Distribution utilities are replacing old switchgear in small indoor transformer stations that have no staff and no auxiliary supply.
We need a three-panel medium voltage ring main unit: two panels for the cable ring, and one fused panel for the transformer.

1. Rating: 12 kV, 50 Hz; 630 A in the ring; 20 kA for 2 s, 50 kA peak; withstand 42 kV for a minute and 75 kV impulse.
2. Transformer feeder: 800 kVA, 63 A fuses to DIN 43625 (body 292 mm, caps 45 x 33 mm, 80 N striker with 20 mm travel). One blown fuse must open all three phases.
3. Size: at most 1,350 mm wide, 1,200 mm deep and 2,000 mm high, on its transport base. Mass: at most 550 kg. It arrives assembled and is lifted by crane.
4. Dusty, unheated rooms; IP3X. Nobody may need to open the switching parts in service.
5. One person works it with at most 250 N. The speed at which current is made or broken must not depend on that person.
6. A cable space opens only when its feeder is earthed. While it is open, the feeder can't be made live, but cable tests are possible. Fuses are changed without tools, with both ends earthed. Handle ports take padlocks with 8 mm shackles.
7. Live cables must show from outside. Gas from an internal arc must leave away from the operator.
8. Single-core cables, 26 to 38 mm across, come from below. Ring lugs have two M12 holes, 40 mm apart. The station earth needs an M12 terminal.
9. Volume: 600 units a year. Works cost: at most 6,000 euros.
10. The maker builds switchgear and is strong in sheet metal. It has few welders, and new tooling must pay for itself within three years.

---

**Three phases in 1,350 mm**

The width decides the layout. At 75 kV impulse I want 120 mm of air round live metal. With the phases side by side, three 66 mm fuses need 3 x 66 + 4 x 120 = 678 mm. A ring panel needs 504 mm even with 8 mm bars on edge. Together that is 1,686 mm, so side by side is out. I set the phases one behind another, 210 mm apart, and get panels 375 mm wide and 840 mm deep.

Height is the free direction. From the top come busbars, switch, fuses and cables. The fuses stand upright, each under its own pole. An 84 mm aluminium shield rounds the field at each lower clip, which leaves 126 mm between phases and 122 mm to the earthed insulator rail. That second figure is tight, so the shield's screw heads are sunk.

**What to seal**

An open air switch would collect dust on contacts that nobody may service. One gas tank round the whole unit would need long tight welds from the few welders, and would shut the fuses in. So I seal only the switch, one per panel, in SF6 at 0.4 bar gauge. Its housing is two epoxy halves. Epoxy insulates, so the terminals are simply cast in, where a steel box would need six bushings a panel. The gas lifts the lid with about 0.236 x 0.69 m x 40 kPa = 6.5 kN, or 0.4 kN on each of sixteen M8 bolts. Large washers spread the clamp on the resin, and conical ones keep it as the resin creeps.

Inside, one epoxy rotor turns in 60° steps: earthed, open, closed. A single rotor can't be closed and earthed at once, which settles that interlock without a linkage. Each pole has two copper blades, 28 x 5 mm, that grip 8 mm contacts and break at both ends. At their screw holes the pair has 218 mm² of copper. That is 2.9 A/mm² at 630 A; 20 kA for 2 s heats it by about 100 K if no heat escapes.

The busbars are 40 x 8 mm copper. At 50 kA peak and 210 mm spacing they push each other with about 2.1 kN/m. Over a 375 mm span that bends them with only 18 MPa at the bolt holes.

**Speed without a motor**

There is no supply, and a handle alone would make the speed depend on the hand. So the handle turns a crank against a coil spring. Past dead centre the spring takes over, and 20° later the crank pin picks up a lever that throws the rotor. The spring has 35 N/mm and is pressed from 23 to 54 mm, which stores ½ x 35 x (54² - 23²) N mm = 42 J. Rubber bushes catch the lever.

This toggle serves all the earthing shafts and the ring panels' switching shafts. The fused panel's earthing shaft gets a softer spring, 23 N/mm, because it also swings an earthing frame that must land gently. A toggle can't serve the fused panel's switch, which must open by itself. There the handle charges an opening spring and a flat spiral closing spring, and both are latched. Charging takes an estimated 90 N m, or 205 N at 440 mm on the handle. The switch closes only when the handle is turned back past its start, clear of the crank, so it can always trip.

A laminate comb lies over the three strikers. Their 20 mm of travel, 138 mm from the trip shaft, turns it by about 8°. The trip hook overlaps its roller by 3 mm at 75 mm from its pivot, so it needs about 2.3° plus the play.

**Keeping hands from live cables**

A bolt on the earthing lever stands over the door and rises 60 mm only when the feeder is earthed. Lifting the door off drops a sprung feeler. Its flag bars the switching port, and its tab locks the main shaft against closing. The earth can still be lifted for a cable test. A shutter bars whichever port is wrong at that moment.

A fuse can be fed from either end, so earthing the switch alone is not enough. The earthing bolt therefore also swings a frame of copper pins into jaws at the lower clips. Two bought shock absorbers end its swing.

For live indication, a 20 pF capacitor in each post insulator passes 2π x 50 x 20 pF x 6.9 kV = 43 µA. A small board stores this and flashes a lamp, so it needs no supply.

Two thin flaps in each rear wall vent an arc. Steel rivets hold their lower edges and nylon ones the upper, so that they should tear open at the top. In the floor a 2 mm slit joins the three cable holes, because a closed steel ring round one phase would heat.

**Spending the money once**

The cost aim and the tooling rule push me towards repetition. All three panels share the switch, the back plate and most of the shell; the ring and fused fascias differ only by the trip button's sleeve. That makes 1,800 switches a year to carry the casting moulds.

The shells are 2 mm galvanised sheet, cut by laser, bent, then riveted and bolted. This needs no special dies or long welds, and paint only where the operator looks. Welding is left for short joints, such as those of cranks, door feet and the handle. Bars are laser cut too. The blades, 10,800 a year, earn a blanking die. Shafts and inserts are turned. Fuses, gauges, bursting discs, shock absorbers, small switches and fasteners are bought.

**Order of assembly**

1. Build each switch on the bench, evacuate it, fill it and test it for leaks.
2. Join floor, walls and rear wall; slide the switch in from the front.
3. Build the drive on the housing's face, drawing in each main spring with its rod's nut.
4. Fit insulators, bars, fuse holders, the earthing frame and the fascia.
5. Stand the panels on the pine skid, bolt them together, and add busbars and earth bar.
6. Fit end sheets, roofs, lifting beams, covers, fuses and doors.

**Check against the brief**

1. Rating: air distances are 126 and 122 mm. Withstand, heating, making, breaking and short-circuit strength are to be tested.
2. Fuses: the clips suit the 45 x 33 mm caps and the 292 mm body. Tripping by one striker is to be tested, since its force falls along its travel.
3. Size: met. It is 1,208 mm wide (limit 1,350); 1,035 mm deep, or 1,082 with a port flap open (1,200); 1,770 mm high over the lifting beams (2,000). Mass is an estimated 428 kg against 550, to be weighed; heavy sheet and resin could raise it to about 490.
4. IP3X is to be tested with the port flaps shut. So is what dust, cold and dew do to the drives and the air insulation. The switch is meant to stay sealed for life, which leak tests have yet to show; a leaking one must be replaced whole.
5. Force: 205 N estimated, to be tested. Speed is to be tested too, but where a ring switch opens it is missed: the spring has no static reserve over contact friction. The crank's blow or the hand brings the blades to the contacts' edge, and the spring makes the break. That still leaves the hand a say, so these springs must be stiffer, enough to pull the blades out from rest by themselves. Their size, the handle force and the blow on the bushes have to be worked out.
6. Interlocks: against the handle, the door bolt, the barred port and the padlock eyes, slotted 9 mm wide for 8 mm shackles, meet the need, and fuses lift out by hand. One case is missed. If the closing spring is left charged, and its latch lets go while the door is off and the earth lifted, only the feeler's 7 x 3 mm tab holds the shaft. It would bend at roughly 10 N m, far less than that spring gives. The earthing port must therefore stay barred while the closing spring is charged, so that the door can't come off until it is let down. How a bar can follow the charging crank up to that port, 232 mm above it, has to be worked out.
7. Lamps and arc venting are to be tested. The station must leave room behind the unit; how much has still to be agreed with the buyer.
8. Cables and earth: met once the skid is off, with 50 mm floor entries and cleats for 26 to 38 mm cables, two M12 holes 40 mm apart in the ring bars and an M12 earth terminal outside the left end.
9. Cost: not costed; the parts list has to be priced against 6,000 euros before release. Shared panels, bare galvanised sheet and hand drives serve it.
10. Tooling and welding: kept low as above; payback is not costed, and has to be worked out for each mould and die against the three years.

A crew without a spreader will hook on slanted chains. With these at 45°, and 490 kg on two of the four, each pulls up with 2.4 kN and inward with as much. A flat lug, 4 mm thick and with its eye 81 mm over the roof, would fold: 2.0 kN across the unit bends it with about 1,200 MPa, and its bolt, 23 mm under the roof's edge, would drag at the 2 mm wall with 7 kN. So two beams, folded from 5 mm steel, cross the roofs and have an eye near each end. They take the inward push along their length, or pass it to the screwed roofs if only two chains are taut. Two M10 bolts hold each end and load the side wall in its own plane. At worst, with upright chains, one bolt takes 2.4 / 2 + 2.4 x 39 / 35 = 3.9 kN. Its weld nut's pilot, 12.4 mm across, stands only 1.15 mm deep in the wall, and would press it with about 270 MPa if the weld took no share. That is under the 320 MPa or so that the sheet bears at a hole, but not by much: a hoist's jerk that adds a fifth would pass it. What the weld and the bolts' friction carry must be worked out before release, or the wall stiffened there. The beams must be marked for chains at 45° at most, and a test lift is to be made.

One more question is open. SF6 is a strong greenhouse gas: it must be recovered at the end of life, and markets that forbid it are closed to this unit. In the EU, Regulation 2024/573 bars it, with few exceptions, from new switchgear up to 24 kV from 2026. The buyer has yet to say where the units will stand; if there, the switch must be worked out anew for another gas.

Not yet in the model below, and all hold up its release:

- the bar on the earthing port
- the stiffer ring springs
- the chain mark on the lifting beams

design.py (build123d, millimetres) builds the pieces and their assembly, and ends with product, the parts list, where each made piece names the folder of its shop programs. Its other words: bodies: what moves as one, the first standing still; flexible: thin and springy; order: each copy with the way it comes from, and how far; show: about six seconds of the product at work; yearly: how many are made in a year; spec: the ratings, loads, sizes and flows of such a product; tools: tool points with their payload; harnesses: wires and cables with their ends, holds and runs, cut to length; fills: oil, gas, sand, potting or vacuum in a vessel, not drawn. Part 1 of 7:

FILE: design.py
"""Three-panel 12 kV ring main unit: two ring switches and a switch-fuse panel on their skid, all switches earthed."""

import math

from build123d import *


# Panel coordinates: x from the panel's middle, y back from the frame's face, z up from its base.
# Switch and drive: x and z from the switch's axis; "out" is the distance in front of the frame's face;
# angles run anticlockwise from +x as the operator sees them. A pair of sizes is from, to.

# ---- Line-up
WIDTH, DEPTH, HEIGHT = 375, 840, 1600
HALF = WIDTH / 2
PANEL_X = (-WIDTH, 0, WIDTH)
ALL, RING, FUSED, FIRST, LAST = (0, 1, 2), (0, 1), (2,), (0,), (2,)
SHEET = 2  # walls and doors; sheet is bent at an inside radius of its thickness
BEND = 2 * SHEET
RELIEF = 5  # a flange ends so far from a box corner
SEAM = 0.5  # a cover ends so far short of the panel's edge
INSIDE = HALF - SHEET
REAR = DEPTH - SHEET
AXIS_Z = 1190
POLE_PITCH = 210
MIDDLE = DEPTH / 2
POLES = (MIDDLE - POLE_PITCH, MIDDLE, MIDDLE + POLE_PITCH)
RUN, TIGHT, FIRM, END_PLAY = 0.05, 0.03, 0.08, 0.2  # off a running shaft; on a pressed one, and on a large or flatted one; along a shaft
ROOT_R, HUB_WALL = 0.8, 1.8  # inside corners of mouldings; a hub behind a face that shows
PLASTIC_TIGHT, DRAFT, SEAT_DRAFT = 0.08, 1, 0.55  # on what is pressed into a moulding; the usual draft of its walls, and that of a seat
SHUT_OFF = 3  # the lean of a moulding's edges where cavity and core shut on each other
G_QUARTER = 13.16  # ISO 228 G1/4
CLEAR = {3: 3.4, 4: 4.5, 5: 5.5, 6: 6.6, 8: 9, 10: 11, 12: 13.5}
PITCH = {3: 0.5, 4: 0.7, 5: 0.8, 6: 1, 8: 1.25, 10: 1.5, 12: 1.75, G_QUARTER: 1.337, 16: 2}
HEXAGON = {4: (7, 2.8, 3.2), 5: (8, 3.5, 4.7), 6: (10, 4, 5.2), 8: (13, 5.3, 6.8), 10: (16, 6.4, 8.4), 12: (18, 7.5, 10.8), 16: (24, 10, 14.8)}  # flats, head, nut
FLANGED = {6: (14.2, 1.1, 6.6, 6), 8: (18, 1.2, 8.1, 8)}  # DIN 6921 and 6923: flange, its edge, head, nut
WASHER = {8: (18, 2), 10: (23, 2.5), 12: (29, 3)}  # DIN 6796, pressed flat: across, thick
LARGE_WASHER = (24, 2)  # ISO 7093 for M8: 6 kN presses the resin with 15 MPa
LOCK_WASHER = (8, 0.5)  # DIN 6798 for M4, pressed flat
SPRING_PIN = (0.8, 0.75, 0.48)  # ISO 8752, 4 across: wall, tapered ends, slot
CLINCH = {5: (6.4, 8.7, 2), 6: (8.7, 11, 4)}  # hole, body, height
WELD_NUT, WELD_PILOT = (17, 8), (12.5, 1.15)  # DIN 929 M10: flats, height; its pilot
RIVET_HOLE, COATED_RIVET_HOLE, RIVET_TAIL_HOLE = 4.9, 5.1, 10

# ---- Skid
BASE = 105  # the panels stand so high
BOARD_T, BOARD_L, BOARD_W, FRONT_BOARD_W, BOARD_GAP = 18, 1180, 142, 150, 2
SKID_FRONT = -148
FRONT_BOARD_Y = SKID_FRONT + FRONT_BOARD_W / 2
BOARD_Y = [SKID_FRONT + FRONT_BOARD_W + BOARD_GAP + BOARD_W / 2 + k * (BOARD_W + BOARD_GAP) for k in range(6)]
RUNNER_W, RUNNER_Y = 32, (-165, 870)
RUNNER_X = [k * (BOARD_L - RUNNER_W) / 2 for k in (-1, 0, 1)]
NAIL_EDGE, NAIL_PILOT, PILOT_D = 20, 2, 5.5

# ---- Cubicle
UPRIGHT_W, TOP_FLANGE, FOOT_FLANGE = 30, 28, 40
UPRIGHT_X = 170  # the line of holes in the uprights
SPARE_HOLE_Z = (473, 538)
FITTING_Y, FITTING_Z, FITTING_SLOT = 76, (56, 117, 179, 238, 263, 278, 388, 402, 513, 551, 644, 678), (16, 10)  # the left wall's row of slots for fittings
FOOT_X = 165
ANCHOR_Y, ANCHOR_HOLE = (60, 780), 10
FLOOR_STUD_Y = (150, 690)
ROOF_SCREW_X, ROOF_SCREW_Y = 172, (120, MIDDLE, 720)
TIE_Y, TIE_Z = (13, DEPTH - 18), (150, 800, 1450)  # bolts from panel to panel
BUS_WINDOW_Y, BUS_WINDOW_Z, BUS_WINDOW_R = (60, 780), (1270, 1550), 20
REAR_RIVET_Z = (65, 555, 1045, 1535)
VENT_W, VENT_H, VENT_Z = 180, 260, (930, 1410)  # arc relief openings
RELIEF_FLAP_W, RELIEF_FLAP_H, RELIEF_FLAP_T = 210, 310, 1
RELIEF_RIVET_X, RELIEF_RIVET_DROP = (-70, 70), 143
SILL_H, SILL_EAR_H, SILL_LEDGE, SILL_HALF, SILL_SCREW_Z = 36, 39, 25, 155, 20
LINTEL_Z, GUSSET_Z, GUSSET_X, LINTEL_RIVET_Z = 952, 915, (118, 155), (930, 972)
DECK_EDGE, DECK_LEG, DECK_STUD_Y, DECK_STUD_DROP = 144, 30, (120, 720), 18
SHELF_Z, SHELF_OUT, HEADER_OUT, SHELF_HALF = 1362, 100, 30, 184  # floor and top edge of the terminal space
TERMINAL_RIVET_Z = (1400, 1545)
DIN_Z, DIN_L, DIN_H, DIN_T, DIN_RIVET_X = 1480, 250, 7.5, 1, 105
TERMINAL_W, TERMINAL_COUNT, END_STOP_W = 6.2, 6, 9.5
WIRE_HOLE, SHELF_GROMMET = 25, (25, -78)
CABLE_X, CABLE_HOLE, FLOOR_SLIT = 15, 50, 2
CLEAT_Z, CLEAT_REACH, CLEAT_BOLT_Y, CLEAT_FOOT = 130, 32, 32, 8
SUPPORT_T, SUPPORT_H, SUPPORT_FOOT, SUPPORT_L = 3, 150, 36, 540
SUPPORT_STUD_X, SUPPORT_STUD_Y = 22, (-200, 200)  # from the cable support's face and middle

# ---- Ends
END_T = 1.5
END_FLANGE, END_HOLE_X, END_HOLE_Z = 22, 14, (840, 1573)  # the flanges stand outward; holes in the rear one
END_SCREWS = [(DEPTH - 25, z) for z in (55, 380, 660, 1110)]
END_SCREWS += [(n * DEPTH / 3, 1585) for n in (1, 2)]
END_SCREWS += [(20, z) for z in (55, 580, 1110)]  # behind the front flange
LUG_Y, LUG_Z = (43, 78, DEPTH - 78, DEPTH - 43), 1577  # the lifting beams' bolts
BEAM_Y, BEAM_T, BEAM_H, BEAM_FOOT, BEAM_R = 102, 5, 65, 35, 8  # the web's inner face; sheet, height, foot on the roofs, corners
BEAM_EYE, BEAM_EYE_D, BEAM_EDGE = (520, 38), 30, (15, 20)  # eye: from the middle, over the roof; edge: beside and below the bolts

# ---- Covers and doors
FACE = 110  # out of the fascia's and the upper cover's front
FASCIA_Z, FASCIA_WALL, FASCIA_DRAFT, FASCIA_R = (985, 1358), 3, 1, 4
COVER_T, COVER_R, COVER_Z, COVER_TOP, COVER_LIP, COVER_GAP = 1.5, 3, 1358.5, 1592, 20, 3
COVER_SCREWS = ((-120, -17), (120, -17))
KNOCKOUT, KNOCKOUT_D, KNOCKOUT_BRIDGE = (-60, -62), 20.5, 20  # in the cover's top, for the M20 gland of the station's signal cable; its bridges in degrees
DOOR_OUT, DOOR_GAP, DOOR_Z, DOOR_RETURN = 26, 3, (42, 962), 23
DOOR_HALF = HALF - 1
DOOR_FREE, DOOR_LIFT, DOOR_TIP = 13, 17, 25  # the lift that frees its pins, the lift that frees its feet, and how far it tips on these
DOOR_APRON, DOOR_TABS = 28, ((HALF - UPRIGHT_W - 1, 1), (UPRIGHT_X - 6, -1))  # IP3X: its lip laps the sill down to here; half width and reach of its top flange
DOOR_FOOT_X, DOOR_FOOT_Y, DOOR_FOOT_W, DOOR_FOOT_SLOT = 110, 9, 30, 3.4
HOOK_Z, HOOK_NECK, HOOK_HEAD, HOOK_SHANK, HOOK_TAIL, KEYHOLE = (300, 592, 886), 7, 11, 5, (7.5, 1.5), 13
GASKET_W, GASKET_T, GASKET_Z = 18, 4, (40, 960)
GRIP_HALF, GRIP_OUT, GRIP_LIP, GRIP_RIVET_X, GRIP_RIVET_OUT = 139, 72, 12, (-110, 0, 110), 13
WINDOW_X, WINDOW_Z, WINDOW_W, WINDOW_H = 61, (637, 365), 80, 140
WINDOW_PROUD, WINDOW_LAP, WINDOW_T, WINDOW_STEP = 3, 8, 4, 2.5
WINDOW_FRAME_H, WINDOW_SCREW_X, WINDOW_STRIP_Z, WINDOW_STRIP_W = 188, 30, (-86, 86), 14

# ---- Fascia fittings, from the switch's axis
PORT_X, PORT_Z = 100, 116
EARTH, SWITCH = (PORT_X, PORT_Z), (PORT_X, -PORT_Z)
PORT_D, PORT_KEY = 20, (8.5, 36)
PORT_PLATE_D, PORT_PLATE_T, PORT_PLATE_SHIFT, PORT_EAR, PORT_EAR_D = 82, 0.5, 2, (22, 33), 23
EYES = ((122, PORT_Z), (PORT_X, -68))  # padlock eyes of the earthing and the switching port
EYE_H, EYE_T, EYE_PROUD, EYE_SHOULDER = 40, 4, 25, 4  # an 8 mm shackle passes over the shut flap
HINGE_X, HINGE_OUT, HINGE_PIN, HINGE_PIN_L = 174, 117, 4, 5
FLAP_X, FLAP_Z = (85, 79), ((80, 154), (-198, -2))  # left edge; lower and upper edge
FLAP_OUT, FLAP_WALL, FLAP_R, FLAP_RIB, FLAP_HEEL, FLAP_SLOT, FLAP_PLAY = 122, 2.5, 4, 1.4, 6.5, (20, 44), 0.3
PIVOT_W, PIVOT_H = 9, 8
FASCIA_BOSS, PIVOT_BOSS, PIVOT_PEG, PIVOT_SLIT, PIVOT_BARB, PIVOT_NOSE = 4, 7.5, 5, 1.5, 0.4, 3
SNAP_ROOM = 0.25  # between the pivot's barb and its boss
GAUGE, GAUGE_OUT, DIAL_Z, DIAL_T, POINTER_AT = (-100, -19), 68.5, 30.5, 0.5, 55  # out: the shoulder of its thread; the dial from there
BEZEL, BEZEL_SIZE, BEZEL_SIGHT, BEZEL_T, PANE_T = (-108, -21), (140, 122), (116, 96), 3, 1.5
BEZEL_SCREWS = [(u * 64, v * 55) for u in (-1, 1) for v in (-1, 1)]
SPRUE_X, SPRUE_HOLE = 62.5, 8  # from the bezel's middle: the scar of the fascia's sprue stands free in a hole of the pane
INDICATOR_D = 44
LAMPS_Z, LAMPS_FACE, LAMPS_BODY, LAMPS_T, LAMPS_DEEP, LAMPS_WALL = -60, (72, 35), (52, 29), 3, 20, 2
LAMPS_SCREW_X, LAMP_X, LAMP_ROW = 31, (-15, 0, 15), 6
BOARD_SIZE, BOARD_DROP, BOARD_SCREW_X, BOARD_HOLE, BOARD_R, BOARD_PLUG_X = (46, 23, 1.6), 8, 7.5, 3.2, 1, -19.5
FASCIA_SCREW, FASCIA_WELL = (PORT_X, -169), (14, 9)  # the screw's well: across, deep
BUTTON, BUTTON_W, BUTTON_OUT, BUTTON_TRAVEL = (143, -147), 27, (101, 113), 8
BUTTON_WALL, BUTTON_SEAT, BUTTON_SLEEVE = 2.5, 7.9, 7  # a square sleeve behind the fascia guides it over its whole travel
TICK_W, TICK_L, TICK_DEEP = 4, 10, 0.5  # the marks that the position indicator is read by

# ---- Sealed switch
TUB_HALF, TUB_Y, TUB_CORNER, TUB_WALL, TUB_BOTTOM, TUB_FILLET, TUB_DRAFT = 118, (75, 765), 100, 10, -118, 88, 1.5
SPLIT, FLANGE_Z, FLANGE_HALF, FLANGE_END = 55, 41, 153, 837
LID_FLANGE, LID_RIM, LID_CORNER, DOME_TOP, DOME_FILLET, DOME_DRAFT = 16, 24, 60, 155, 80, 5
CASE_BOLT_X, BOLT_BOSS_D, LID_SCALLOP, TUB_SCALLOP = 131, 28, 34, 29
SIDE_BOLTS = [(u * CASE_BOLT_X, MIDDLE + (k - 2.5) * POLE_PITCH / 2) for u in (-1, 1) for k in range(6)]
CASE_BOLTS = SIDE_BOLTS + [(u * 60, MIDDLE + v * 354) for u in (-1, 1) for v in (-1, 1)]
LID_PEGS, LID_PEG = [(u * CASE_BOLT_X, MIDDLE + u * POLE_PITCH / 2) for u in (-1, 1)], (10, 8)  # they put the lid's contacts in line with the tub's
TUB_PAD = ((105, 116), (512, 538), (-55, 0))
CORD, GROOVE_W, GROOVE_DEEP, GROOVE_INSET = 4, 5.4, 3, 3
FACE_HALF, FACE_T, FACE_BOTTOM, FACE_R, NECK_HALF, DUCT_D = 114, 29, -60, 15, 35, 6
FACE_BOLTS = [(u * 70, z) for u in (-1, 1) for z in (22, -42)]
INSERT_D, INSERT_L, GAS_INSERT_D = 18, 25, 22
INSERT_THREAD, INSERT_DRILLED, STUD_THREAD, STUD_DRILLED = 19, 21.5, 26, 30
KEY_W, KEY_DEEP = 4, 1.5  # grooves in what is cast in: the resin keys into them, and shrinks gas-tight on their flanks
INSERT_KEYS, STUD_KEYS, TERMINAL_KEYS, GLAND_KEYS, VENT_RING_KEYS = (15,), (10, 20), (160, 180), (30, 55), (8,)
HEEL_X, HEEL_END, HEEL_BOLT = (90, 102), 825, (805, -48)  # the rear feet
HEEL_BOTTOM, HEEL_RIB, HEEL_RIB_Y, HEEL_RIB_HALF = -70, 9, (725, 745, 765), 122
BRACKET_H, BRACKET_LEG, BRACKET_RIVET_X = 40, 50, (-70, 70)
SHROUD_D, SHROUD_BORE, SHROUD_BOTTOM, SHROUD_ROOT = 130, 112, -180, -80
STUD_D, STUD_TIP, STUD_FLAT, STUD_END, EARTH_STUD_END, EARTH_STUD_Z = 25, 84, 22, 170, 141, 20  # tip and ends: from the axis
STUD_HEAD, STUD_HEAD_L = 32, 28  # behind the contact's seat it leaves 275 mm2 of copper, and 12 mm for the thread
BARREL_D, BARREL_Z, BARREL_R = 35, (9, 54), 4  # the live studs' rounded swell in the resin: it eases the field, and anchors them against the bars' pull
TERMINAL_TOP, TONGUE_TOP = 225, 84
CONTACT_T, CONTACT_R, CONTACT_HALF = 8, (62, 105), 10  # a contact reaches so many degrees to each side of a blade
LEAD_IN, LEAD_ANGLE, LEAD_PAST = 4.5, 30, 1  # the bevel that spreads the blades, and takes the arc off the contact faces; it ends in a cone, so far past the edge
LID_SHEDS = ((170, 80), (184, 84), (200, 110))  # height, diameter
LID_SKIRTS = ((112, 0), (134, -8))  # height, stand-out from the tub's outline
LID_FIN_Y, LID_FIN_R, LID_FIN_Z = (-125, -85, 85, 125), 55, 135
GLAND_D, GLAND_L = 50, 90
SHAFT_SEAL, SEAL_GROOVE, SEAL_Y = (25, 3), (30, 4), (10, 22)  # two greased O-rings, squeezed by a sixth, hold the gas and the vacuum before filling; their grooves
GLAND_PILOT = (46, 2)  # it centres the drive's back plate on the shaft
VENT_RING_Y, VENT_RING_D, VENT_THREAD, VENT_PITCH, VENT_RELIEF = (757, 785), 65, 50, 1.5, (50.5, 3)
VENT_SEAL, VENT_RECESS = (50, 2), (55.2, 1.5)  # O-ring, bore and cord; its recess squeezes it by a quarter
SPIDER_SEAT, SPIDER_T, SPIDER_HOLE, SPIDER_R, SPIDER_HOLES, STUB_D, STUB_L = 2, 12, 11, 16.5, 6, 16, 21
ROTOR_Y, ROTOR_D, ROTOR_HUB, BARRIER_D, ROTOR_BOSS = (103, 747.5), 44, (64, 52, 40), 110, (62, 55)
SLEEVE_Y, SLEEVE_HEX, SLEEVE_D, SLEEVE_KEYS = (GLAND_L + END_PLAY, 148), 36, 40, (32,)  # the steel sleeve in the rotor: a blow of 300 N m presses the resin with 31 MPa
ROTOR_HEX, SHAFT_END_Y, ROTOR_PIN, ROTOR_PIN_Y = 20, 130, (4, 30), 97
ROTOR_FLOAT, WHEEL_FLOAT = 3, 0.6  # the gland alone locates the rotor; the rear bearing and the front plate stand so far clear
BLADE_L, BLADE_W, BLADE_T, BLADE_SCREW, BLADE_HOLE = 160, 28, 5, 38.5, 6.2
BLADE_R, BLADE_SLIT = 6, 4  # four fingers share each contact: at 20 kA each takes 0.30 V, and silver melts at 0.37
BLADE_FOLLOW = 1.1  # each blade can follow a worn or displaced contact so far, inward or outward
CONTACT_SPRING, CONTACT_COILS = (11, 1.6, 13), (4, 16)  # outside, wire, fitted length; coils, free length: 60 N on each contact
DRYER_Y, DRYER_D, DRYER_H = MIDDLE - POLE_PITCH / 2, 36, 14
MAGNET, MAGNET_Z, MAGNET_CONE, MAGNET_SPIGOT = (60, 32, 8), TONGUE_TOP, 52, (30.5, 4)  # 4 over the blades' tips; the spigot leaves room for the fired bore and the glue
HORN_AT, HORN_D, HORN_MAGNET, HORN_GLUE = (95, -105), 24, (15, CONTACT_T), 0.2  # the lower break's arc runs round a horn with a magnet in it
STEP = 60  # from closed to open, and from open to earthed
G_LENGTH, G_NOSE, G_RELIEF, GAUGE_SEAL = 12, 1.5, (11, 2.5), (9.3, 5.4, 3.2)  # EN 837: the thread's end presses on a profile seal
G_SPIGOT, G_STAND = (5, 2, 3), 1.5  # the spigot that centres the seal: across, long, bore; the shoulder stands so far clear, so that the seal takes the whole load
STEM_D, VALVE_HEX, VALVE_L = 18, 17, 24  # the gas insert's stem, and the valve on it, pass through both drive plates

# ---- Drive
PLATE_T, FRONT_PLATE = 4, 64
PLATE_FACE = FRONT_PLATE + PLATE_T
FRONT_PLATE_X, FRONT_PLATE_Z = (-162, 156), (-199, 162)
SIGHT_HOLES = [(-25, v * 116) for v in (-1, 1)]  # for greasing the springs
PILLARS, PILLAR_D = ((-145, 148), (-145, -185), (125, 0), (40, -185)), 15
PLATE_SCREW_Z = (-188, 0, 150)
SPIGOT_D, SPIGOT_HEAD, SPIGOT_SPARE = 8, 10.5, 0.5  # posts are riveted flush into the plates' countersinks
PILLAR_THREAD, PILLAR_DRILLED, POST_D = 16, 19, 13
PLATE_GROMMET = (-70, -175)
BUSH_FLANGE, SMALL_BUSH, LARGE_BUSH = 2, (16, 20, 26), (30, 34, 40)  # bore, seat, flange
SMALL_JOURNAL, LARGE_JOURNAL = SMALL_BUSH[0] - TIGHT - RUN, LARGE_BUSH[0] - FIRM - RUN  # a thin bush closes by as much as it is pressed
MAIN_D, MAIN_COLLAR, WHEEL_HEX, NOSE_D, NOSE_FLATS, NOSE_END = 25, 28, 21, 12, 9, 105
WHEEL_OUT, LEVER_OUT, LEVER_T = 13, 20, 6
WHEEL_R, WHEEL_BACK, WHEEL_WINDOW, HORN_L, HORN_W = 102, (-34, 45), (35, 88, 66), 113, 8  # window: its radii and half angle
PIN_D, PIN_SLOT, WHEEL_SLOT, WHEEL_MOUTH = 12, 12.8, 13.2, 8
LEVER_PIN_L, CRANK_PIN_L = 14, 45
LEVER_R, LEVER_W, LEVER_OPEN, THROW, LEVER_RIM, LEVER_SEAT, LEVER_HUB = 95, 24, 175.5, 60, 47, 22, 26
TAIL_R, TAIL_PIN, TAIL_PIN_L = 60, 8, 12  # the lever's tail, which works the door bolt
BUFFER, BUFFER_OUT, BUFFER_COLLAR = (40, 16, 25), 14.5, 20  # a rubber-metal bush takes what is left of each throw
BUFFER_R, BUFFER_AT, BUFFER_WAY, OVERRUN = 72, 67, 42, 3  # its place from the switching shaft, the lever's gap for it, and how far it gives
FORK_R, FORK_TIP, FORK_ROOT = 78, 24, 38  # the lever's fork; tip and root in degrees past the buffer
CRANK_R, SWING, CHEEK_T, CHEEK_OUT, CHEEK_HUB, CHEEK_END = 34, 160, 5, (27, 56.8), 34, 12
CRANK_AT = 180 + SWING / 2
SOCKET_OUT, SOCKET_D, SOCKET_DEEP, SOCKET_SLOT = 94, 18, 24, (8, 12)
ANCHOR_X = -100
SPRING_OUT = (CHEEK_OUT[0] + CHEEK_T + CHEEK_OUT[1]) / 2
MAIN_SPRING, MAIN_COILS = (30, 5.5), (18, 186)  # 35 N/mm, 42 J; the crank takes the lever up 20 degrees past dead centre, where the wheel is geared lowest
EARTHING_SPRING, EARTHING_COILS = (30, 5), (18, 186)  # 23 N/mm: the fused panel's earthing switches need a quick make only, and their frame a gentler landing
ROD_D, ROD_HEAD, ROD_END, ROD_COLLAR, TRUNNION_D, TRUNNION_SEAT = 18, 24, 10, (24, 28), 32, 6
ROD_THREAD, ROD_TAIL, ROD_NUT = 16, (205, 244), 217  # the nut starts over the free spring, draws it in for fitting, and keeps it captive
SHUTTER_OUT, SHUTTER_R, SHUTTER_X, SHUTTER_HALF, SHUTTER_PIN, SHUTTER_CRANK_OUT = 96, 30, (38, 114), 96, 6, 86
GUIDES, GUIDE_D, GUIDE_SLOT, GUIDE_NECK = ((48, 60), (48, -130)), 8, 8.3, 7
FEELER_W, FEELER_T, FEELER_X, FEELER_DROP, FEELER_FLAG, FEELER_KNEE, FEELER_TOE = 20, 3, 70, 18, (-99, -86), -189, (45, 30)
FEELER_TOP, FEELER_EAR, FEELER_NECK = 143, 76, 6  # the ear for its spring: height, out of its end, width under the hook
FEELER_SPRING, FEELER_COILS, FEELER_SPRING_OUT = (10, 1.1), (35, 62), 85.5  # it pulls the feeler down with 17 N, and with 7 N when it has dropped
LOCK_TAB, LOCK_RING, LOCK_ARC = (38.5, 45.5), (30, 36), (80, 142)  # the feeler's tab over the main shaft; the ring on the shutter crank that it drops inside
BOLT_OUT, BOLT_W, BOLT_GUIDE_X, BOLT_GUIDE_Z = 10, 14, 148, (25, -25)
JAW, YOKE_PLAY, YOKE_HALF, LINK_SLOT = (24, 8, 5), 0.4, 14, (14, 8.6)
# Stored-energy drive of the fused panel, from its switching shaft
CHARGE, OVERCHARGE, RELEASE = 64, 2, 12  # clockwise the handle charges both springs; turned back past its start, it closes the switch
CHARGING_AT = 275  # latched, the crank stands 31 degrees off dead centre: the spring pulls the blades out with 39 N m, and has 42 J
OPENING_COILS, OPENING_COLLAR, OPENING_TAIL, OPENING_NUT = (16, 180), (30, 34), (214, 249), 226
DRIVER_R, DRIVER_CAM_R, DRIVER_CAM, DRIVER_HEEL = 60, 63, (265, 268, 277), 292  # the cam's front edge, the end of its dwell, the foot of its ramp
DRIVER_ARM, DRIVER_ARM_R, DRIVER_BACK, DRIVER_WELD, STOP_R = 49, 8, (48, 312), 2.5, 57.5  # back: the radius and the end of what pushes the crank pin
OPENING_OUT, OPENING_HUB, OPENING_END = (CHEEK_OUT[0] + CHEEK_T + END_PLAY, CHEEK_OUT[1]), (24, 28), 10
OPENING_ROD_OUT = (sum(OPENING_OUT) + CHEEK_T) / 2  # midway between the opening plates, where the spring passes before the driver
ROD_FLAT = OPENING_OUT[1] - OPENING_ROD_OUT - END_PLAY
ARBOR_D, ARBOR_END, ARBOR_COLLAR, ARBOR_SEAT = 50, 95, 54, (42, 37)  # the crank's hub runs in the front plate, and goes on as the spiral's arbor; seat: across, flats
ARBOR_GROOVES = ((14, (-1.6, 1.6)), (21.5, (-4.8, 1.6)))  # floor and sides: for the tang, which stands 5.5 deep between straight walls, and for its bend
CIRCLIP_GROOVE, CIRCLIP_T, CIRCLIP_B, CIRCLIP_LUG, CIRCLIP_HOLE, CIRCLIP_GAP = (47, 2.15), 2, 5.1, (5, 6.9), 2.5, 6.3  # DIN 471, 50 x 2
CLOSING_TOOTH, CLOSING_TOP, CLOSING_LATCH_OUT, CLOSING_PEG = (246.5, 308), 51, 20.5, (62.5, 278)
ROLLER, ROLLER_AT, ROLLER_PIN_L = (24, 8, 15), (39, -11), 30  # NATR 8; latched, it stands just past the latch's pivot, and so holds the hook in
HOOK_LAP, HOOK_LAND, HOOK_RAMP, HOOK_BACK, HOOK_KNEE = 3, 2, (14, 19), 26, 45
TRIP_PIVOT, LATCH_HUB, LATCH_SPACER_D, TRIP_LATCH_OUT, TRIP_PEG, TRIP_SWING = (38, -70), 13, 20, 38.7, (26, 50), 13
PEG_D, PEG_L, PEG_NECK = 4, 20, (2.8, 0.8, 2.6)  # DIN 1469 C; the neck's diameter, radius and distance from the end
LATCH_SPRING, LATCH_COILS, LATCH_SPRING_OUT = (6, 0.7), (30, 31), 35.3  # it pulls both latches in, hooked in the necks of their pegs
SPIRAL_W, SPIRAL_T, SPIRAL_OUT, SPIRAL_R, SPIRAL_PITCH, SPIRAL_HALVES, SPIRAL_TANG = 22, 3, 68.3, 26.6, 4.4, 9, 16
SPIRAL_AT, SPIRAL_TAIL, SPIRAL_HOOK, SPIRAL_PRELOAD = 110, 54, 6, 155  # wound so many degrees further than free: 28 N m closed, 39 N m and 1170 MPa charged, 35 J
SPRING_POST_D, SPRING_POST_SEAT, SPRING_POST_WELD, SPRING_POST_BOSS = 22, 14, 2.5, 28
BUTTON_SPRING, BUTTON_COILS, BUTTON_GUIDE, BUTTON_CONE, BUTTON_RAMP = (11, 1), (8, 37), 4.1, (3, 6.5), (0.9, 4.5)  # ramp: the cone's gentle start, while the latch is loaded
TRIP_D, TRIP_SEAT, TRIP_FLATS, TRIP_TURN, TRIP_LEAN, DOG_R = 12, 14, 11, 9, 10.4, 18

# ---- Bars, fuses and the lower earthing switch
BAR, FUSE_BAR, EARTH_BAR = (40, 8), (30, 6), (30, 5)
BAR_BEND = 1.5  # inside radius of a live bar, in thicknesses
BAR_END = 20  # bar end 40: holes 13.5, 20 from the end and 40 apart
POST_H, POST_X, POST_Z = 130, 34, (880, 880, 570)  # post insulators: height, their tops, their row in each panel
POST_CORE, POST_FOOT, POST_SHED, POST_SHED_Z = 40, (70, 40), 76, (51, 65, 79, 93, 107)
CAPACITOR, CAPACITOR_STUD, HEAD_INSERT_L = (16, 69), (4, 5), 28  # its stud screws into the head insert, which holds it in the mould
ARRESTER, LEAD_D, LEAD_HOLE, LEAD_DEEP, LEAD_Z = (8, 6), 1, 1.1, 3.5, (22, 28.5)  # wire leads are soldered into the inserts: the arrester's from tap to earthed foot, the capacitor's to the tap
TAP_D, TAP_THREAD, TAP_DRILLED, TAP_Y, TAP_PROUD, TAP_TOP, TAP_HOLE = 8, 9, 11, 22, 4, 31, 16  # the tap leaves by the foot, behind the earthed rail
RAIL_T, RAIL_L, RAIL_CROWN, RAIL_HALF, RAIL_STUDS = 3, 540, 50, 56, [(u * 240, v * 44) for u in (-1, 1) for v in (-1, 1)]
RING_LUG_Z, FUSE_LUG_Z = 790, 500
FUSE_Z, FUSE_BODY, FUSE_D, CAP_D, CAP_L = 600, 292, 66, 45, 33  # DIN 43625
FUSE_L = FUSE_BODY + 2 * CAP_L
FUSE_PLAY, STRIKER_D, STRIKER_L, STRIKER_PROUD, STRIKER_TRAVEL = 1.5, 10, 36, 2, 20
CLIP_T, CLIP_BITE, CLIP_Z, CLIP_SCREW_Z = 0.8, 0.2, (3, 29), (9.5, 22.5)
CLIP_BACK = POST_X - FUSE_BAR[1]
SHIELD_D, SHIELD_BORE, SHIELD_Z, SHIELD_SCREW_Z = 84, 76, (530, 630), (540, 599)
SHIELD_HOLES = (POST_CORE + 2, 30)  # for the insulator's head and for the spanner
SHIELD_WELL = (10, 3)  # across, deep: the screws' heads lie within the shield's round
SHIELD_GATE_Y, SHIELD_GATE_W, SHIELD_GATE_Z, SHIELD_GATE_AT = 33, 40, 583, 36  # the earthing pins swing into a slanted gate that runs right through each side
JAW_H, JAW_DROP, JAW_BACK, JAW_HALF, JAW_LIP, JAW_FREE = 40, 12, 20, 35, (-10, 30), 5  # the spring that they close on; free, each leg stands 5 degrees, 2.5 mm, further out
TRIP_ROD_Y, TRIP_ROD_HEX, TRIP_PIN_Y, TRIP_PIN_L, TRIP_END_Y = (16, 775), 19, 28, 20, 40  # the rod runs on past the rear pole, and insulates it from the earthed bearer
COMB_T, COMB_SPINE, COMB_FINGER, COMB_REACH = 8, 36, 20, 153
FRAME_PIVOT, FRAME_SHAFT, FRAME_SHAFT_Y, JOURNAL = (138, 355), 20, (40, 790), 16
FRAME_TUBE, FRAME_Y, FRAME_REACH, FRAME_BEND, FRAME_AT = (20, 2), (60, 765), 245, 45, 145
EARTH_PIN_D, EARTH_PIN_L = 10, 128
DAMPER_D, DAMPER_PITCH, DAMPER_L, DAMPER_THREAD, DAMPER_FLATS = 20, 1.5, 79, (3, 71), (15, 6)  # a shock absorber takes the frame's 11 J at each end of its swing, with 1.4 kN
DAMPER_STROKE, DAMPER_ROD, DAMPER_CAP, DAMPER_TIP = 12.5, 6.3, (15, 7), 22.5
DAMPER_R, STOP_COLLAR, STOP_PROUD, STOP_PLAY = 110, (25, 22), 11, 0.5  # its collar locks it, and stops the frame 1 short of the stroke's end, so many degrees past its rest
STOP_T, STOP_BEND, STOP_HALF, STOP_FOOT, STOP_HUB, STOP_EAR, STOP_STUDS = 5, 7.5, 105, 34, 24, (44, 16), ((18, -90), (18, 90))  # ear: wide, and past the thread's axis
LINK_Y, LINK_T, LINK_W, LINK_KNEES = 8.4, 5, 30, ((BOLT_GUIDE_X, 1110), (104, 1075))
FRAME_R, LINK_SCREW_HOLE, LINK_SCREW = 72, 6.2, (13, 5.5, 12, 11)  # ISO 7379: head across and high, shoulder, thread
FRAME_CRANK_Y, FRAME_FLATS, FRAME_THREAD, FRAME_DRILLED, FLAG_R = 19, 12, 20, 23, 108
BEARER_T, BEARER_H, BEARER_FOOT, BEARER_STUDS = 3, 50, 38, ((25, -14), (25, 14))
BEARER_Y = (FRAME_SHAFT_Y[1] + BEARER_T + END_PLAY, TRIP_ROD_Y[1] + END_PLAY)
BEARER_WAYS = (-1, 1)  # their feet point to the front, or to the rear
RISER_X, EARTH_BAR_Z, EARTH_BAR_X, EARTH_SPACER, EARTH_BAR_GAP = -122, 100, (-618, 540), 12, 2
EARTH_TERMINAL_X, SCREEN_X = -602, (-70, -40, -10)  # the station's earth, M12 to IEC 62271-1, outside the left end; the cables' screens, in each panel
HANDLE_AT, HANDLE_STAND, HANDLE_GRIPS = (420, 1180), 20, (300, 170)  # stowed on the left end sheet; one clip grips the bar and one the stem's nose, so far from their crossing
HANDLE_STEM, HANDLE_HUB, HANDLE_BAR, HANDLE_BAR_AT, HANDLE_FREE = 200, (32, 40, SOCKET_D), (18, 450), 16, 90  # 250 N at 440 from the axis bends the bar with 185 MPa
HANDLE_D, HANDLE_NOSE, HANDLE_PIN, HANDLE_PIN_L = 21, 60, 6, 28

# ---- Auxiliary switches and wiring
MICRO_L = 27.8  # body length
MICRO_H = 15.9  # body height
MICRO_T = 10.3  # body thickness
MICRO_HOLE = 3.1  # mounting holes
MICRO_HX = 22.2  # holes' distance along the body
MICRO_HY = 10.3  # holes' distance across the body
MICRO_PLUNGER = 6.3  # plunger's place along the body, from its middle
MICRO_FREE = 10.75  # plunger's top above the body's middle, free
MICRO_TAB = 4.8  # width of the push-on terminals
MICRO_TAB_T = 0.5  # terminals' thickness
MICRO_TAB_L = 8  # terminals' length
MICRO_HINGE = -11.5  # lever's hinge along the body, from its middle
MICRO_TILT = 6.89  # lever's slope when free
MICRO_LEVER = 25  # lever's length from its hinge to its tip or to the roller's axis
MICRO_ROLLER = 4.8  # roller's diameter
AUX_HOLES, AUX_HINGE = [(u * MICRO_HX / 2, -u * MICRO_HY / 2) for u in (-1, 1)], (MICRO_HINGE, MICRO_H / 2 + 0.25)
AUX_LEVER, AUX_SWING = (MICRO_LEVER, 1.2 + MICRO_ROLLER / 2), 6.8  # the roller's axis from the hinge
AUX_COMMON_X, AUX_THROWS_Y = -9, (4.5, -1.5)  # push-on tabs; normally closed, normally open
AUX_AT, AUX_REACH = (0, 2 * STEP), 16.2  # where the rollers that tell earthed and closed stand round the main shaft
CAM_D, CAM_OUT, CAM_H, CAM_T, CAM_WALL, CAM_FLATS, CAM_NOTCH = 32, 69, 6, 3.5, 2.5, 13, (13.6, 8, 26)  # notch: its floor, half angles at floor and rim
TIE_SLOT, TIE_BRIDGE = 5, 6  # a cable tie goes round the bridge between two slots
MOUNT_W, MOUNT_BASE, MOUNT_H = 19, 2, 4.6  # stuck on the side walls, where a tie has no room behind the sheet
RAIL_TIE_Y = [POLES[0] - 45 + n * POLE_PITCH / 2 for n in range(5)]
WALL_TIES, CORNER_TIE, LINTEL_TIES = [(100, z) for z in (690, 825)], (50, 950), [(x, 968) for x in (140, 50)]
BACK_TIE, LAMP_TIE, LAMP_EARTH = (-42, PLATE_GROMMET[1]), (PLATE_GROMMET[0], -135), (-110, -165)
AUX_TIES = [(SHELF_GROMMET[0], z) for z in (80, 130)]
RING_LUG_T, BRAID_Y, BRAID_X = 0.8, 725, 20
CRIMP_HOLE = 8.4  # hole in the palm
CRIMP_B = 16  # palm width
CRIMP_T = 2.4  # palm thickness
CRIMP_L = 39  # length overall
CRIMP_TUBE = 10.6  # tube diameter
CRIMP_INNER = 8.2  # tube bore
CRIMP_BARREL = 15  # tube length for the crimp
TERMINAL_HALF, TERMINAL_ENTRY = 23.85, 17
PHASES = ("L1", "L2", "L3")


# ---- Places that follow from the sizes
def polar(r, angle, about=(0, 0)):
    return about[0] + r * math.cos(math.radians(angle)), about[1] + r * math.sin(math.radians(angle))


def heading(a, b):
    return math.degrees(math.atan2(b[1] - a[1], b[0] - a[0]))


def plus(a, b, times=1):
    return a[0] + times * b[0], a[1] + times * b[1]


def corner_angle(a, b, opposite):
    return math.degrees(math.acos((a * a + b * b - opposite * opposite) / (2 * a * b)))


def both_sides(x, others):
    return [(u * x, v) for u in (-1, 1) for v in others]


def end_nails(width):
    return both_sides(RUNNER_X[-1], (NAIL_EDGE - width / 2, width / 2 - NAIL_EDGE))


LEVER_SHUT = LEVER_OPEN - THROW
SLOT_AT, SLOT_END = -heading((0, 0), polar(LEVER_R, LEVER_OPEN, SWITCH)), math.hypot(*SWITCH) - LEVER_R - SEAM  # of the index wheel
BUFFERS = [polar(BUFFER_R, -BUFFER_AT, EARTH), polar(BUFFER_R, BUFFER_AT, SWITCH)]
STOP_POST = polar(STOP_R, DRIVER_HEEL + RELEASE + math.degrees(math.asin(PIN_D / 2 / STOP_R)), SWITCH)
TAIL = polar(TAIL_R, THROW / 2, EARTH)
BOLT_STROKE = 2 * (TAIL[1] - PORT_Z)
SHUTTER_STROKE = polar(SHUTTER_R, STEP)[1]  # each way from open
TRIP, ROLLER_AXIS = plus(SWITCH, TRIP_PIVOT), polar(ROLLER_AT[0], ROLLER_AT[1] + CHARGE)
LATCH_PEGS = [polar(*CLOSING_PEG, SWITCH), polar(*TRIP_PEG, TRIP)]
BOLT_GUIDES = [(BOLT_GUIDE_X, z) for z in BOLT_GUIDE_Z]
DOG_OUT = TRIP_LATCH_OUT + LEVER_T + END_PLAY
FRAME_THROW = 2 * math.degrees(math.asin(BOLT_STROKE / 2 / FRAME_R))
FRAME_PIN = polar(FRAME_R, 180 - FRAME_THROW / 2, FRAME_PIVOT)
FRAME_STOPS = ((FRAME_AT - STOP_PLAY, -1), (FRAME_AT + FRAME_THROW + STOP_PLAY, 1))  # the leg's angle, and the side that the stop is on
STOP_Y, STOP_EAR_AT = FRAME_SHAFT_Y[0] - END_PLAY, FRAME_TUBE[0] / 2 + STOP_COLLAR[1]
STOP_FIXINGS = [(y, FRAME_PIVOT[1] + z) for y, z in STOP_STUDS]
DAMPER_PRESSED = (DAMPER_TIP - STOP_PROUD - (DAMPER_R - DAMPER_CAP[0] / 2) * math.tan(math.radians(STOP_PLAY)), 0)
SWAY = TAIL_R - polar(TAIL_R, THROW / 2)[0]  # of a link pin along its yoke
BOLT_YOKE, LINK_YOKE, SHUTTER_YOKE = plus(TAIL, (SWAY / 2, 0)), plus(FRAME_PIN, (-SWAY / 2, 0)), (0.75 * SHUTTER_R, -SHUTTER_STROKE)
BEARERS = list(zip(BEARER_Y, (FRAME_PIVOT[1], AXIS_Z + TRIP[1]), BEARER_WAYS))
BEARER_FIXINGS = [plus((y, z), stud, way) for y, z, way in BEARERS for stud in BEARER_STUDS]
DECK_Z = AXIS_Z + FLANGE_Z
TERMINAL_Z = AXIS_Z - STUD_END  # the lower terminals' faces
SUPPORT_X = CABLE_X + CLEAT_REACH
EARTH_BAR_Y = REAR - EARTH_BAR[1] - EARTH_SPACER  # its rear face
PIVOTS = [(HINGE_X, z) for low, high in FLAP_Z for z in (low + PIVOT_H / 2, high - PIVOT_H / 2)]
LAMPS_SCREWS = both_sides(LAMPS_SCREW_X, [LAMPS_Z])
FASCIA_EDGES = [z - AXIS_Z for z in FASCIA_Z]
ANCHORS = [(ANCHOR_X, PORT_Z), (ANCHOR_X, -PORT_Z)]
CRANKS = [[(shaft, polar(CRANK_R, CHARGING_AT if k in FUSED and shaft == SWITCH else CRANK_AT, shaft), anchor) for shaft, anchor in zip((EARTH, SWITCH), ANCHORS)]
          for k in ALL]  # each panel's two: shaft, crank pin, spring anchor
SPRING_L = math.dist(*CRANKS[0][0][1:]) - ROD_COLLAR[1] - TRUNNION_SEAT
ROD_OUTS = [(SPRING_OUT, OPENING_ROD_OUT if k in FUSED else SPRING_OUT) for k in ALL]
OPENING_L = math.dist(*CRANKS[-1][1][1:]) - OPENING_COLLAR[1] - TRUNNION_SEAT
FEELER_OUT, FEELER_HOOK = SHUTTER_OUT + SHEET + END_PLAY, GUIDE_NECK / 2 + FEELER_SPRING[1]
FASCIA_NOTCHES = [(FASCIA_EDGES[0], FEELER_X, FEELER_W / 2 + 2, FEELER_OUT + FEELER_T + SHEET), (FASCIA_EDGES[0], BOLT_YOKE[0], BOLT_W / 2 + 2, BOLT_OUT + PLATE_T + 1),
                  (FASCIA_EDGES[1], SHELF_GROMMET[0], WIRE_HOLE / 2, WIRE_HOLE / 2 - SHELF_GROMMET[1])]  # wall, x, half width, out: for feeler, door bolt and wires
FEELER_SPRING_L = FEELER_TOP - GUIDES[0][1] + 2 * FEELER_HOOK
FUSE_TOP = FUSE_Z + FUSE_L + FUSE_PLAY  # the upper clip's stop
LOWER_BAR_Z = (FUSE_LUG_Z - BAR_END, SHIELD_Z[1])
EARTH_PIN_Y = [y + u * (JAW_HALF + EARTH_PIN_D / 2) for y in POLES for u in (-1, 1)]
HANDLE_CLIPS = [plus(HANDLE_AT, (0, -HANDLE_GRIPS[0])), plus(HANDLE_AT, (HANDLE_GRIPS[1], 0))]
HANDLE_PINS = (SOCKET_DEEP - SOCKET_SLOT[1] + HANDLE_PIN / 2, HANDLE_STEM + HANDLE_HUB[1] - HANDLE_PIN / 2)
FLAP_SWING = heading((0, 0), (FLAP_HEEL, FLAP_OUT - HINGE_OUT)) + math.degrees(math.asin((HINGE_OUT - FACE) / math.hypot(FLAP_HEEL, FLAP_OUT - HINGE_OUT)))
AUX_FREE = polar(math.hypot(*AUX_LEVER), MICRO_TILT + heading((0, 0), AUX_LEVER), AUX_HINGE)
AUX_CAM = plus(AUX_FREE, (0, AUX_REACH))
AUX_PRESSED = corner_angle(math.hypot(*AUX_LEVER), math.dist(AUX_HINGE, AUX_CAM), (CAM_D + MICRO_ROLLER) / 2) - heading(AUX_HINGE, AUX_CAM) + heading(AUX_HINGE, AUX_FREE)
AUX_SEATS = [Rot(0, 0, angle + 90) * Pos(0, 0, MICRO_T / 2) * Rot(0, over, 0) * Pos(*AUX_CAM, MICRO_T / 2).inverse() for angle, over in zip(AUX_AT, (0, 180))]
AUX_SCREWS = [tuple((seat * Pos(*hole)).position)[:2] for seat in AUX_SEATS for hole in AUX_HOLES]
G_SOCKET = (G_LENGTH - G_STAND + 1, G_LENGTH - G_STAND + GAUGE_SEAL[2])  # the socket's thread and floor
VALVE_OUT = GAUGE_OUT - G_STAND - VALVE_L
STEM_L = VALVE_OUT - G_STAND
CABLE_ARC = (-90 - CONTACT_HALF, STEP - 90 + CONTACT_HALF)
CABLE_EDGE = [polar(r, CABLE_ARC[1]) for r in CONTACT_R[::-1]]  # where the blades run on, with the metal on the left
BREAK_EDGE = [polar(r, CABLE_ARC[0]) for r in (CONTACT_R[0], BLADE_L / 2 + 1)]  # its bevel stops short of the horn
EARTH_EDGE = [(-STUD_TIP, EARTH_STUD_Z - STUD_FLAT / 2), polar(CONTACT_R[0], 90 + STEP + CONTACT_HALF)]
TONGUE_TIP = STUD_D / 2 - LEAD_IN + CONTACT_T / 2 / math.tan(math.radians(LEAD_ANGLE))
TONGUE = [(u * x, u * y) for u in (1, -1) for x, y in ((TONGUE_TIP, 0), (STUD_D / 2 - LEAD_IN, CONTACT_T / 2), (LEAD_IN - STUD_D / 2, CONTACT_T / 2))]
HOOK_PAST = (PEG_NECK[0] + LATCH_SPRING[1]) / 2
LATCH_SPRING_L = math.dist(*LATCH_PEGS) + 2 * HOOK_PAST
SPIRAL_RADII, SPIRAL_KNEE = [SPIRAL_R + k * SPIRAL_PITCH / 2 for k in range(SPIRAL_HALVES)], 1.5 * SPIRAL_T
SPIRAL_LEAD = math.degrees(math.asin(SPIRAL_KNEE / (SPIRAL_R - SPIRAL_KNEE)))  # where the tang turns in
SPIRAL_BEND, SPIRAL_END = polar(SPIRAL_R - SPIRAL_KNEE, 180 + SPIRAL_LEAD), SPIRAL_TAIL + SPRING_POST_D / 2
SPRING_POST = math.hypot(SPIRAL_RADII[-1], SPIRAL_TAIL), SPIRAL_AT + heading((0, 0), (SPIRAL_RADII[-1], SPIRAL_TAIL))
ANCHOR_PILOTS = [(x + u * FOOT_X, ANCHOR_Y[0] - BOARD_Y[0]) for x in PANEL_X for u in (-1, 1)]

# ---- Features that the pieces share
CUT = Mode.SUBTRACT
ON = (Align.CENTER, Align.CENTER, Align.MIN)


def level(z):
    """Sketch plane x, y; it extrudes upward."""
    return Plane.XY.offset(z)


def facing(y):
    """Sketch plane x, z; it extrudes toward the operator."""
    return Plane.XZ.offset(-y)


def side(x):
    """Sketch plane y, z; it extrudes to the right."""
    return Plane.YZ.offset(x)


def outline(points, mode=Mode.ADD):
    """A polygon in the open sketch; a third number rounds that corner."""
    corners = []
    for before, here, after in zip([points[-1], *points[:-1]], points, [*points[1:], points[0]]):
        at, r = Vector(*here[:2]), here[2] if len(here) > 2 else 0
        u, v = (Vector(*before[:2]) - at).normalized(), (Vector(*after[:2]) - at).normalized()
        half = math.acos(u.dot(v)) / 2 if r else 0
        corners.append((at + u * (r / math.tan(half)), at + (u + v).normalized() * (r / math.sin(half) - r), at + v * (r / math.tan(half))) if r else (at,))
    with BuildLine() as edge:
        for corner, following in zip(corners, [*corners[1:], corners[0]]):
            if len(corner) == 3:
                ThreePointArc(*corner)
            if (corner[-1] - following[0]).length > 1e-6:
                Line(corner[-1], following[0])
    make_face(edge.edges(), mode=mode)


def folded(points, t):
    """The section of a strip t thick along a centre line; a third number is a bend's inside radius, if it isn't t."""
    ways = [(Vector(*b[:2]) - Vector(*a[:2])).normalized() for a, b in zip(points, points[1:])]
    faces = {1: [], -1: []}
    for here, u, v in zip(points, [ways[0], *ways], [*ways, ways[-1]]):
        mitre, turn = Vector(-(u + v).Y, (u + v).X) * (t / 2 / (1 + u.dot(v))), u.cross(v).Z
        r = here[2] if len(here) > 2 else t
        for hand, face in faces.items():
            face.append((here[0] + hand * mitre.X, here[1] + hand * mitre.Y, 0 if abs(turn) < 1e-9 else r if turn * hand > 0 else r + t))
    outline(faces[-1] + faces[1][::-1])


def span(u, v, r=0, mode=Mode.ADD):
    """A rectangle between two pairs of edges."""
    outline([(u[0], v[0], r), (u[1], v[0], r), (u[1], v[1], r), (u[0], v[1], r)], mode)


def circles(points, d, mode=CUT):
    with Locations(*points):
        Circle(d / 2, mode=mode)


def slot(a, b, w, mode=CUT):
    with Locations(((a[0] + b[0]) / 2, (a[1] + b[1]) / 2)):
        SlotCenterToCenter(math.dist(a, b), w, rotation=heading(a, b), mode=mode)


def tie_slots(points, t, across):
    """Bridges for cable ties in a sheet t thick; across is the angle square to the wires."""
    with Locations(*[polar(u * (TIE_BRIDGE + t) / 2, across, point) for point in points for u in (-1, 1)]):
        Rectangle(t, TIE_SLOT, rotation=across, mode=CUT)


def arc_slot(centre, r, angles, w, mode=CUT):
    with BuildLine() as path:
        CenterArc(centre, r, angles[0], angles[1] - angles[0])
    SlotArc(path.edge(), w, mode=mode)


def lost_motion(r, angles, d, w):
    """An arc slot w wide about the origin, whose ends a pin of diameter d meets at these angles."""
    play = math.degrees((w - d) / 2 / r)
    arc_slot((0, 0), r, (angles[0] + play, angles[1] - play), w)


def sector(r, angles, inner=0, about=(0, 0), mode=Mode.ADD):
    outside, inside = ([polar(radius, a, about) for a in (angles[0], sum(angles) / 2, angles[1])] for radius in (r, inner))
    with BuildLine() as edge:
        ThreePointArc(*outside)
        Line(outside[2], inside[2])
        if inner:
            ThreePointArc(*inside)
        Line(inside[0], outside[0])
    make_face(edge.edges(), mode=mode)

def arm(a, ra, b, rb):
    """A lever's outline between two round ends."""
    way, lean = heading(a, b), math.degrees(math.acos((ra - rb) / math.dist(a, b)))
    with BuildLine() as edge:
        ThreePointArc(polar(ra, way + lean, a), polar(ra, way + 180, a), polar(ra, way - lean, a))
        Line(polar(ra, way - lean, a), polar(rb, way - lean, b))
        ThreePointArc(polar(rb, way - lean, b), polar(rb, way, b), polar(rb, way + lean, b))
        Line(polar(rb, way + lean, b), polar(ra, way + lean, a))
    make_face(edge.edges())


def flatted(d, flats, mode=CUT):
    """A circle with two flats."""
    with BuildSketch() as shape:
        Circle(d / 2)
        Rectangle(d, flats, mode=Mode.INTERSECT)
    add(shape.sketch, mode=mode)


def block(x, y, z, mode=Mode.ADD):
    with Locations((sum(x) / 2, sum(y) / 2, sum(z) / 2)):
        Box(abs(x[1] - x[0]), abs(y[1] - y[0]), abs(z[1] - z[0]), mode=mode)


def drill(plane, points, d, depth, mode=CUT):
    with BuildSketch(plane) as spots:
        circles(points, d, Mode.ADD)
    extrude(spots.sketch, depth, mode=mode)


def boss(plane, points, d, height):
    drill(plane, points, d, height, Mode.ADD)


def bore(d, z):
    drill(level(z[0]), [(0, 0)], d, z[1] - z[0])


def core_of(d):
    return round(d - PITCH[d] + 0.01, 1)


def blind_thread(d, z, thread, drilled):
    """From the face at z; the depths are negative if it runs downward."""
    bore(d, (z, z + thread))
    bore(core_of(d), (z, z + drilled))


def hexagon(flats, z, rotation=0, mode=Mode.ADD):
    with BuildSketch(level(z[0])) as shape:
        RegularPolygon(flats / 2, 6, major_radius=False, rotation=rotation)
    extrude(shape.sketch, z[1] - z[0], mode=mode)


def lathe(profile):
    """Revolves a profile of (radius, z) about z."""
    with BuildSketch(Plane.XZ) as half:
        outline(profile)
    revolve(half.sketch, Axis.Z)


def stepped(start, *steps, hole=0):
    """A turned piece from z = start; each step is a diameter and the z at which it ends."""
    profile, z = [(hole / 2, start)], start
    for d, end in steps:
        profile += [(d / 2, z), (d / 2, end)]
        z = end
    lathe([*profile, (hole / 2, z)])


def flange(a, b, inward, rise, leg, t=SHEET, r=SHEET):
    """A square bend and its leg. a to b is the outer corner's line; the sheet that it joins lies inward of it."""
    plane = Plane(a, x_dir=inward, z_dir=Vector(inward).cross(Vector(rise)))
    with BuildSketch(plane) as section:
        outline([(r + t, 0), (r + t, t), (t, t, r), (t, leg), (0, leg), (0, 0, r + t)])
    run = Vector(b) - Vector(a)
    extrude(section.sketch, run.length, dir=run.normalized())


def make_tube(outside, inside, length):
    with BuildPart() as tube:
        stepped(0, (outside, length), hole=inside)
    return tube.part


def make_spring(outside, wire, length):
    return make_tube(outside, outside - 2 * wire, length)


def hooked_spring(outside, wire, length, past, peg):
    """A spring that pulls; the pegs pass through the hooks, whose ends stand so far past them."""
    with BuildPart() as spring:
        add(make_spring(outside, wire, length))
        drill(facing(outside), [(0, past), (0, length - past)], peg + 2 * RUN, 2 * outside)
    return spring.part


# ---- Skid
def make_runner():
    with BuildPart() as runner:
        Box(RUNNER_W, RUNNER_Y[1] - RUNNER_Y[0], BASE - BOARD_T, align=ON)
    return runner.part


def make_deck_board(width=BOARD_W):
    with BuildPart() as board:
        Box(BOARD_L, width, BOARD_T, align=ON)
        drill(level(0), end_nails(width), NAIL_PILOT, BOARD_T)  # pilots keep the ends from splitting
    return board.part


def make_front_board():
    return make_deck_board(FRONT_BOARD_W)


def make_anchor_board():
    with BuildPart() as board:
        add(make_deck_board())
        drill(level(0), ANCHOR_PILOTS, PILOT_D, BOARD_T)  # pilots
    return board.part


# ---- Cubicle
def earth_bar_way(mode=CUT):
    with Locations((EARTH_BAR_Y - EARTH_BAR[1] / 2, EARTH_BAR_Z)):
        RectangleRounded(EARTH_BAR[1] + 2 * EARTH_BAR_GAP, EARTH_BAR[0] + 2 * EARTH_BAR_GAP, EARTH_BAR_GAP, mode=mode)
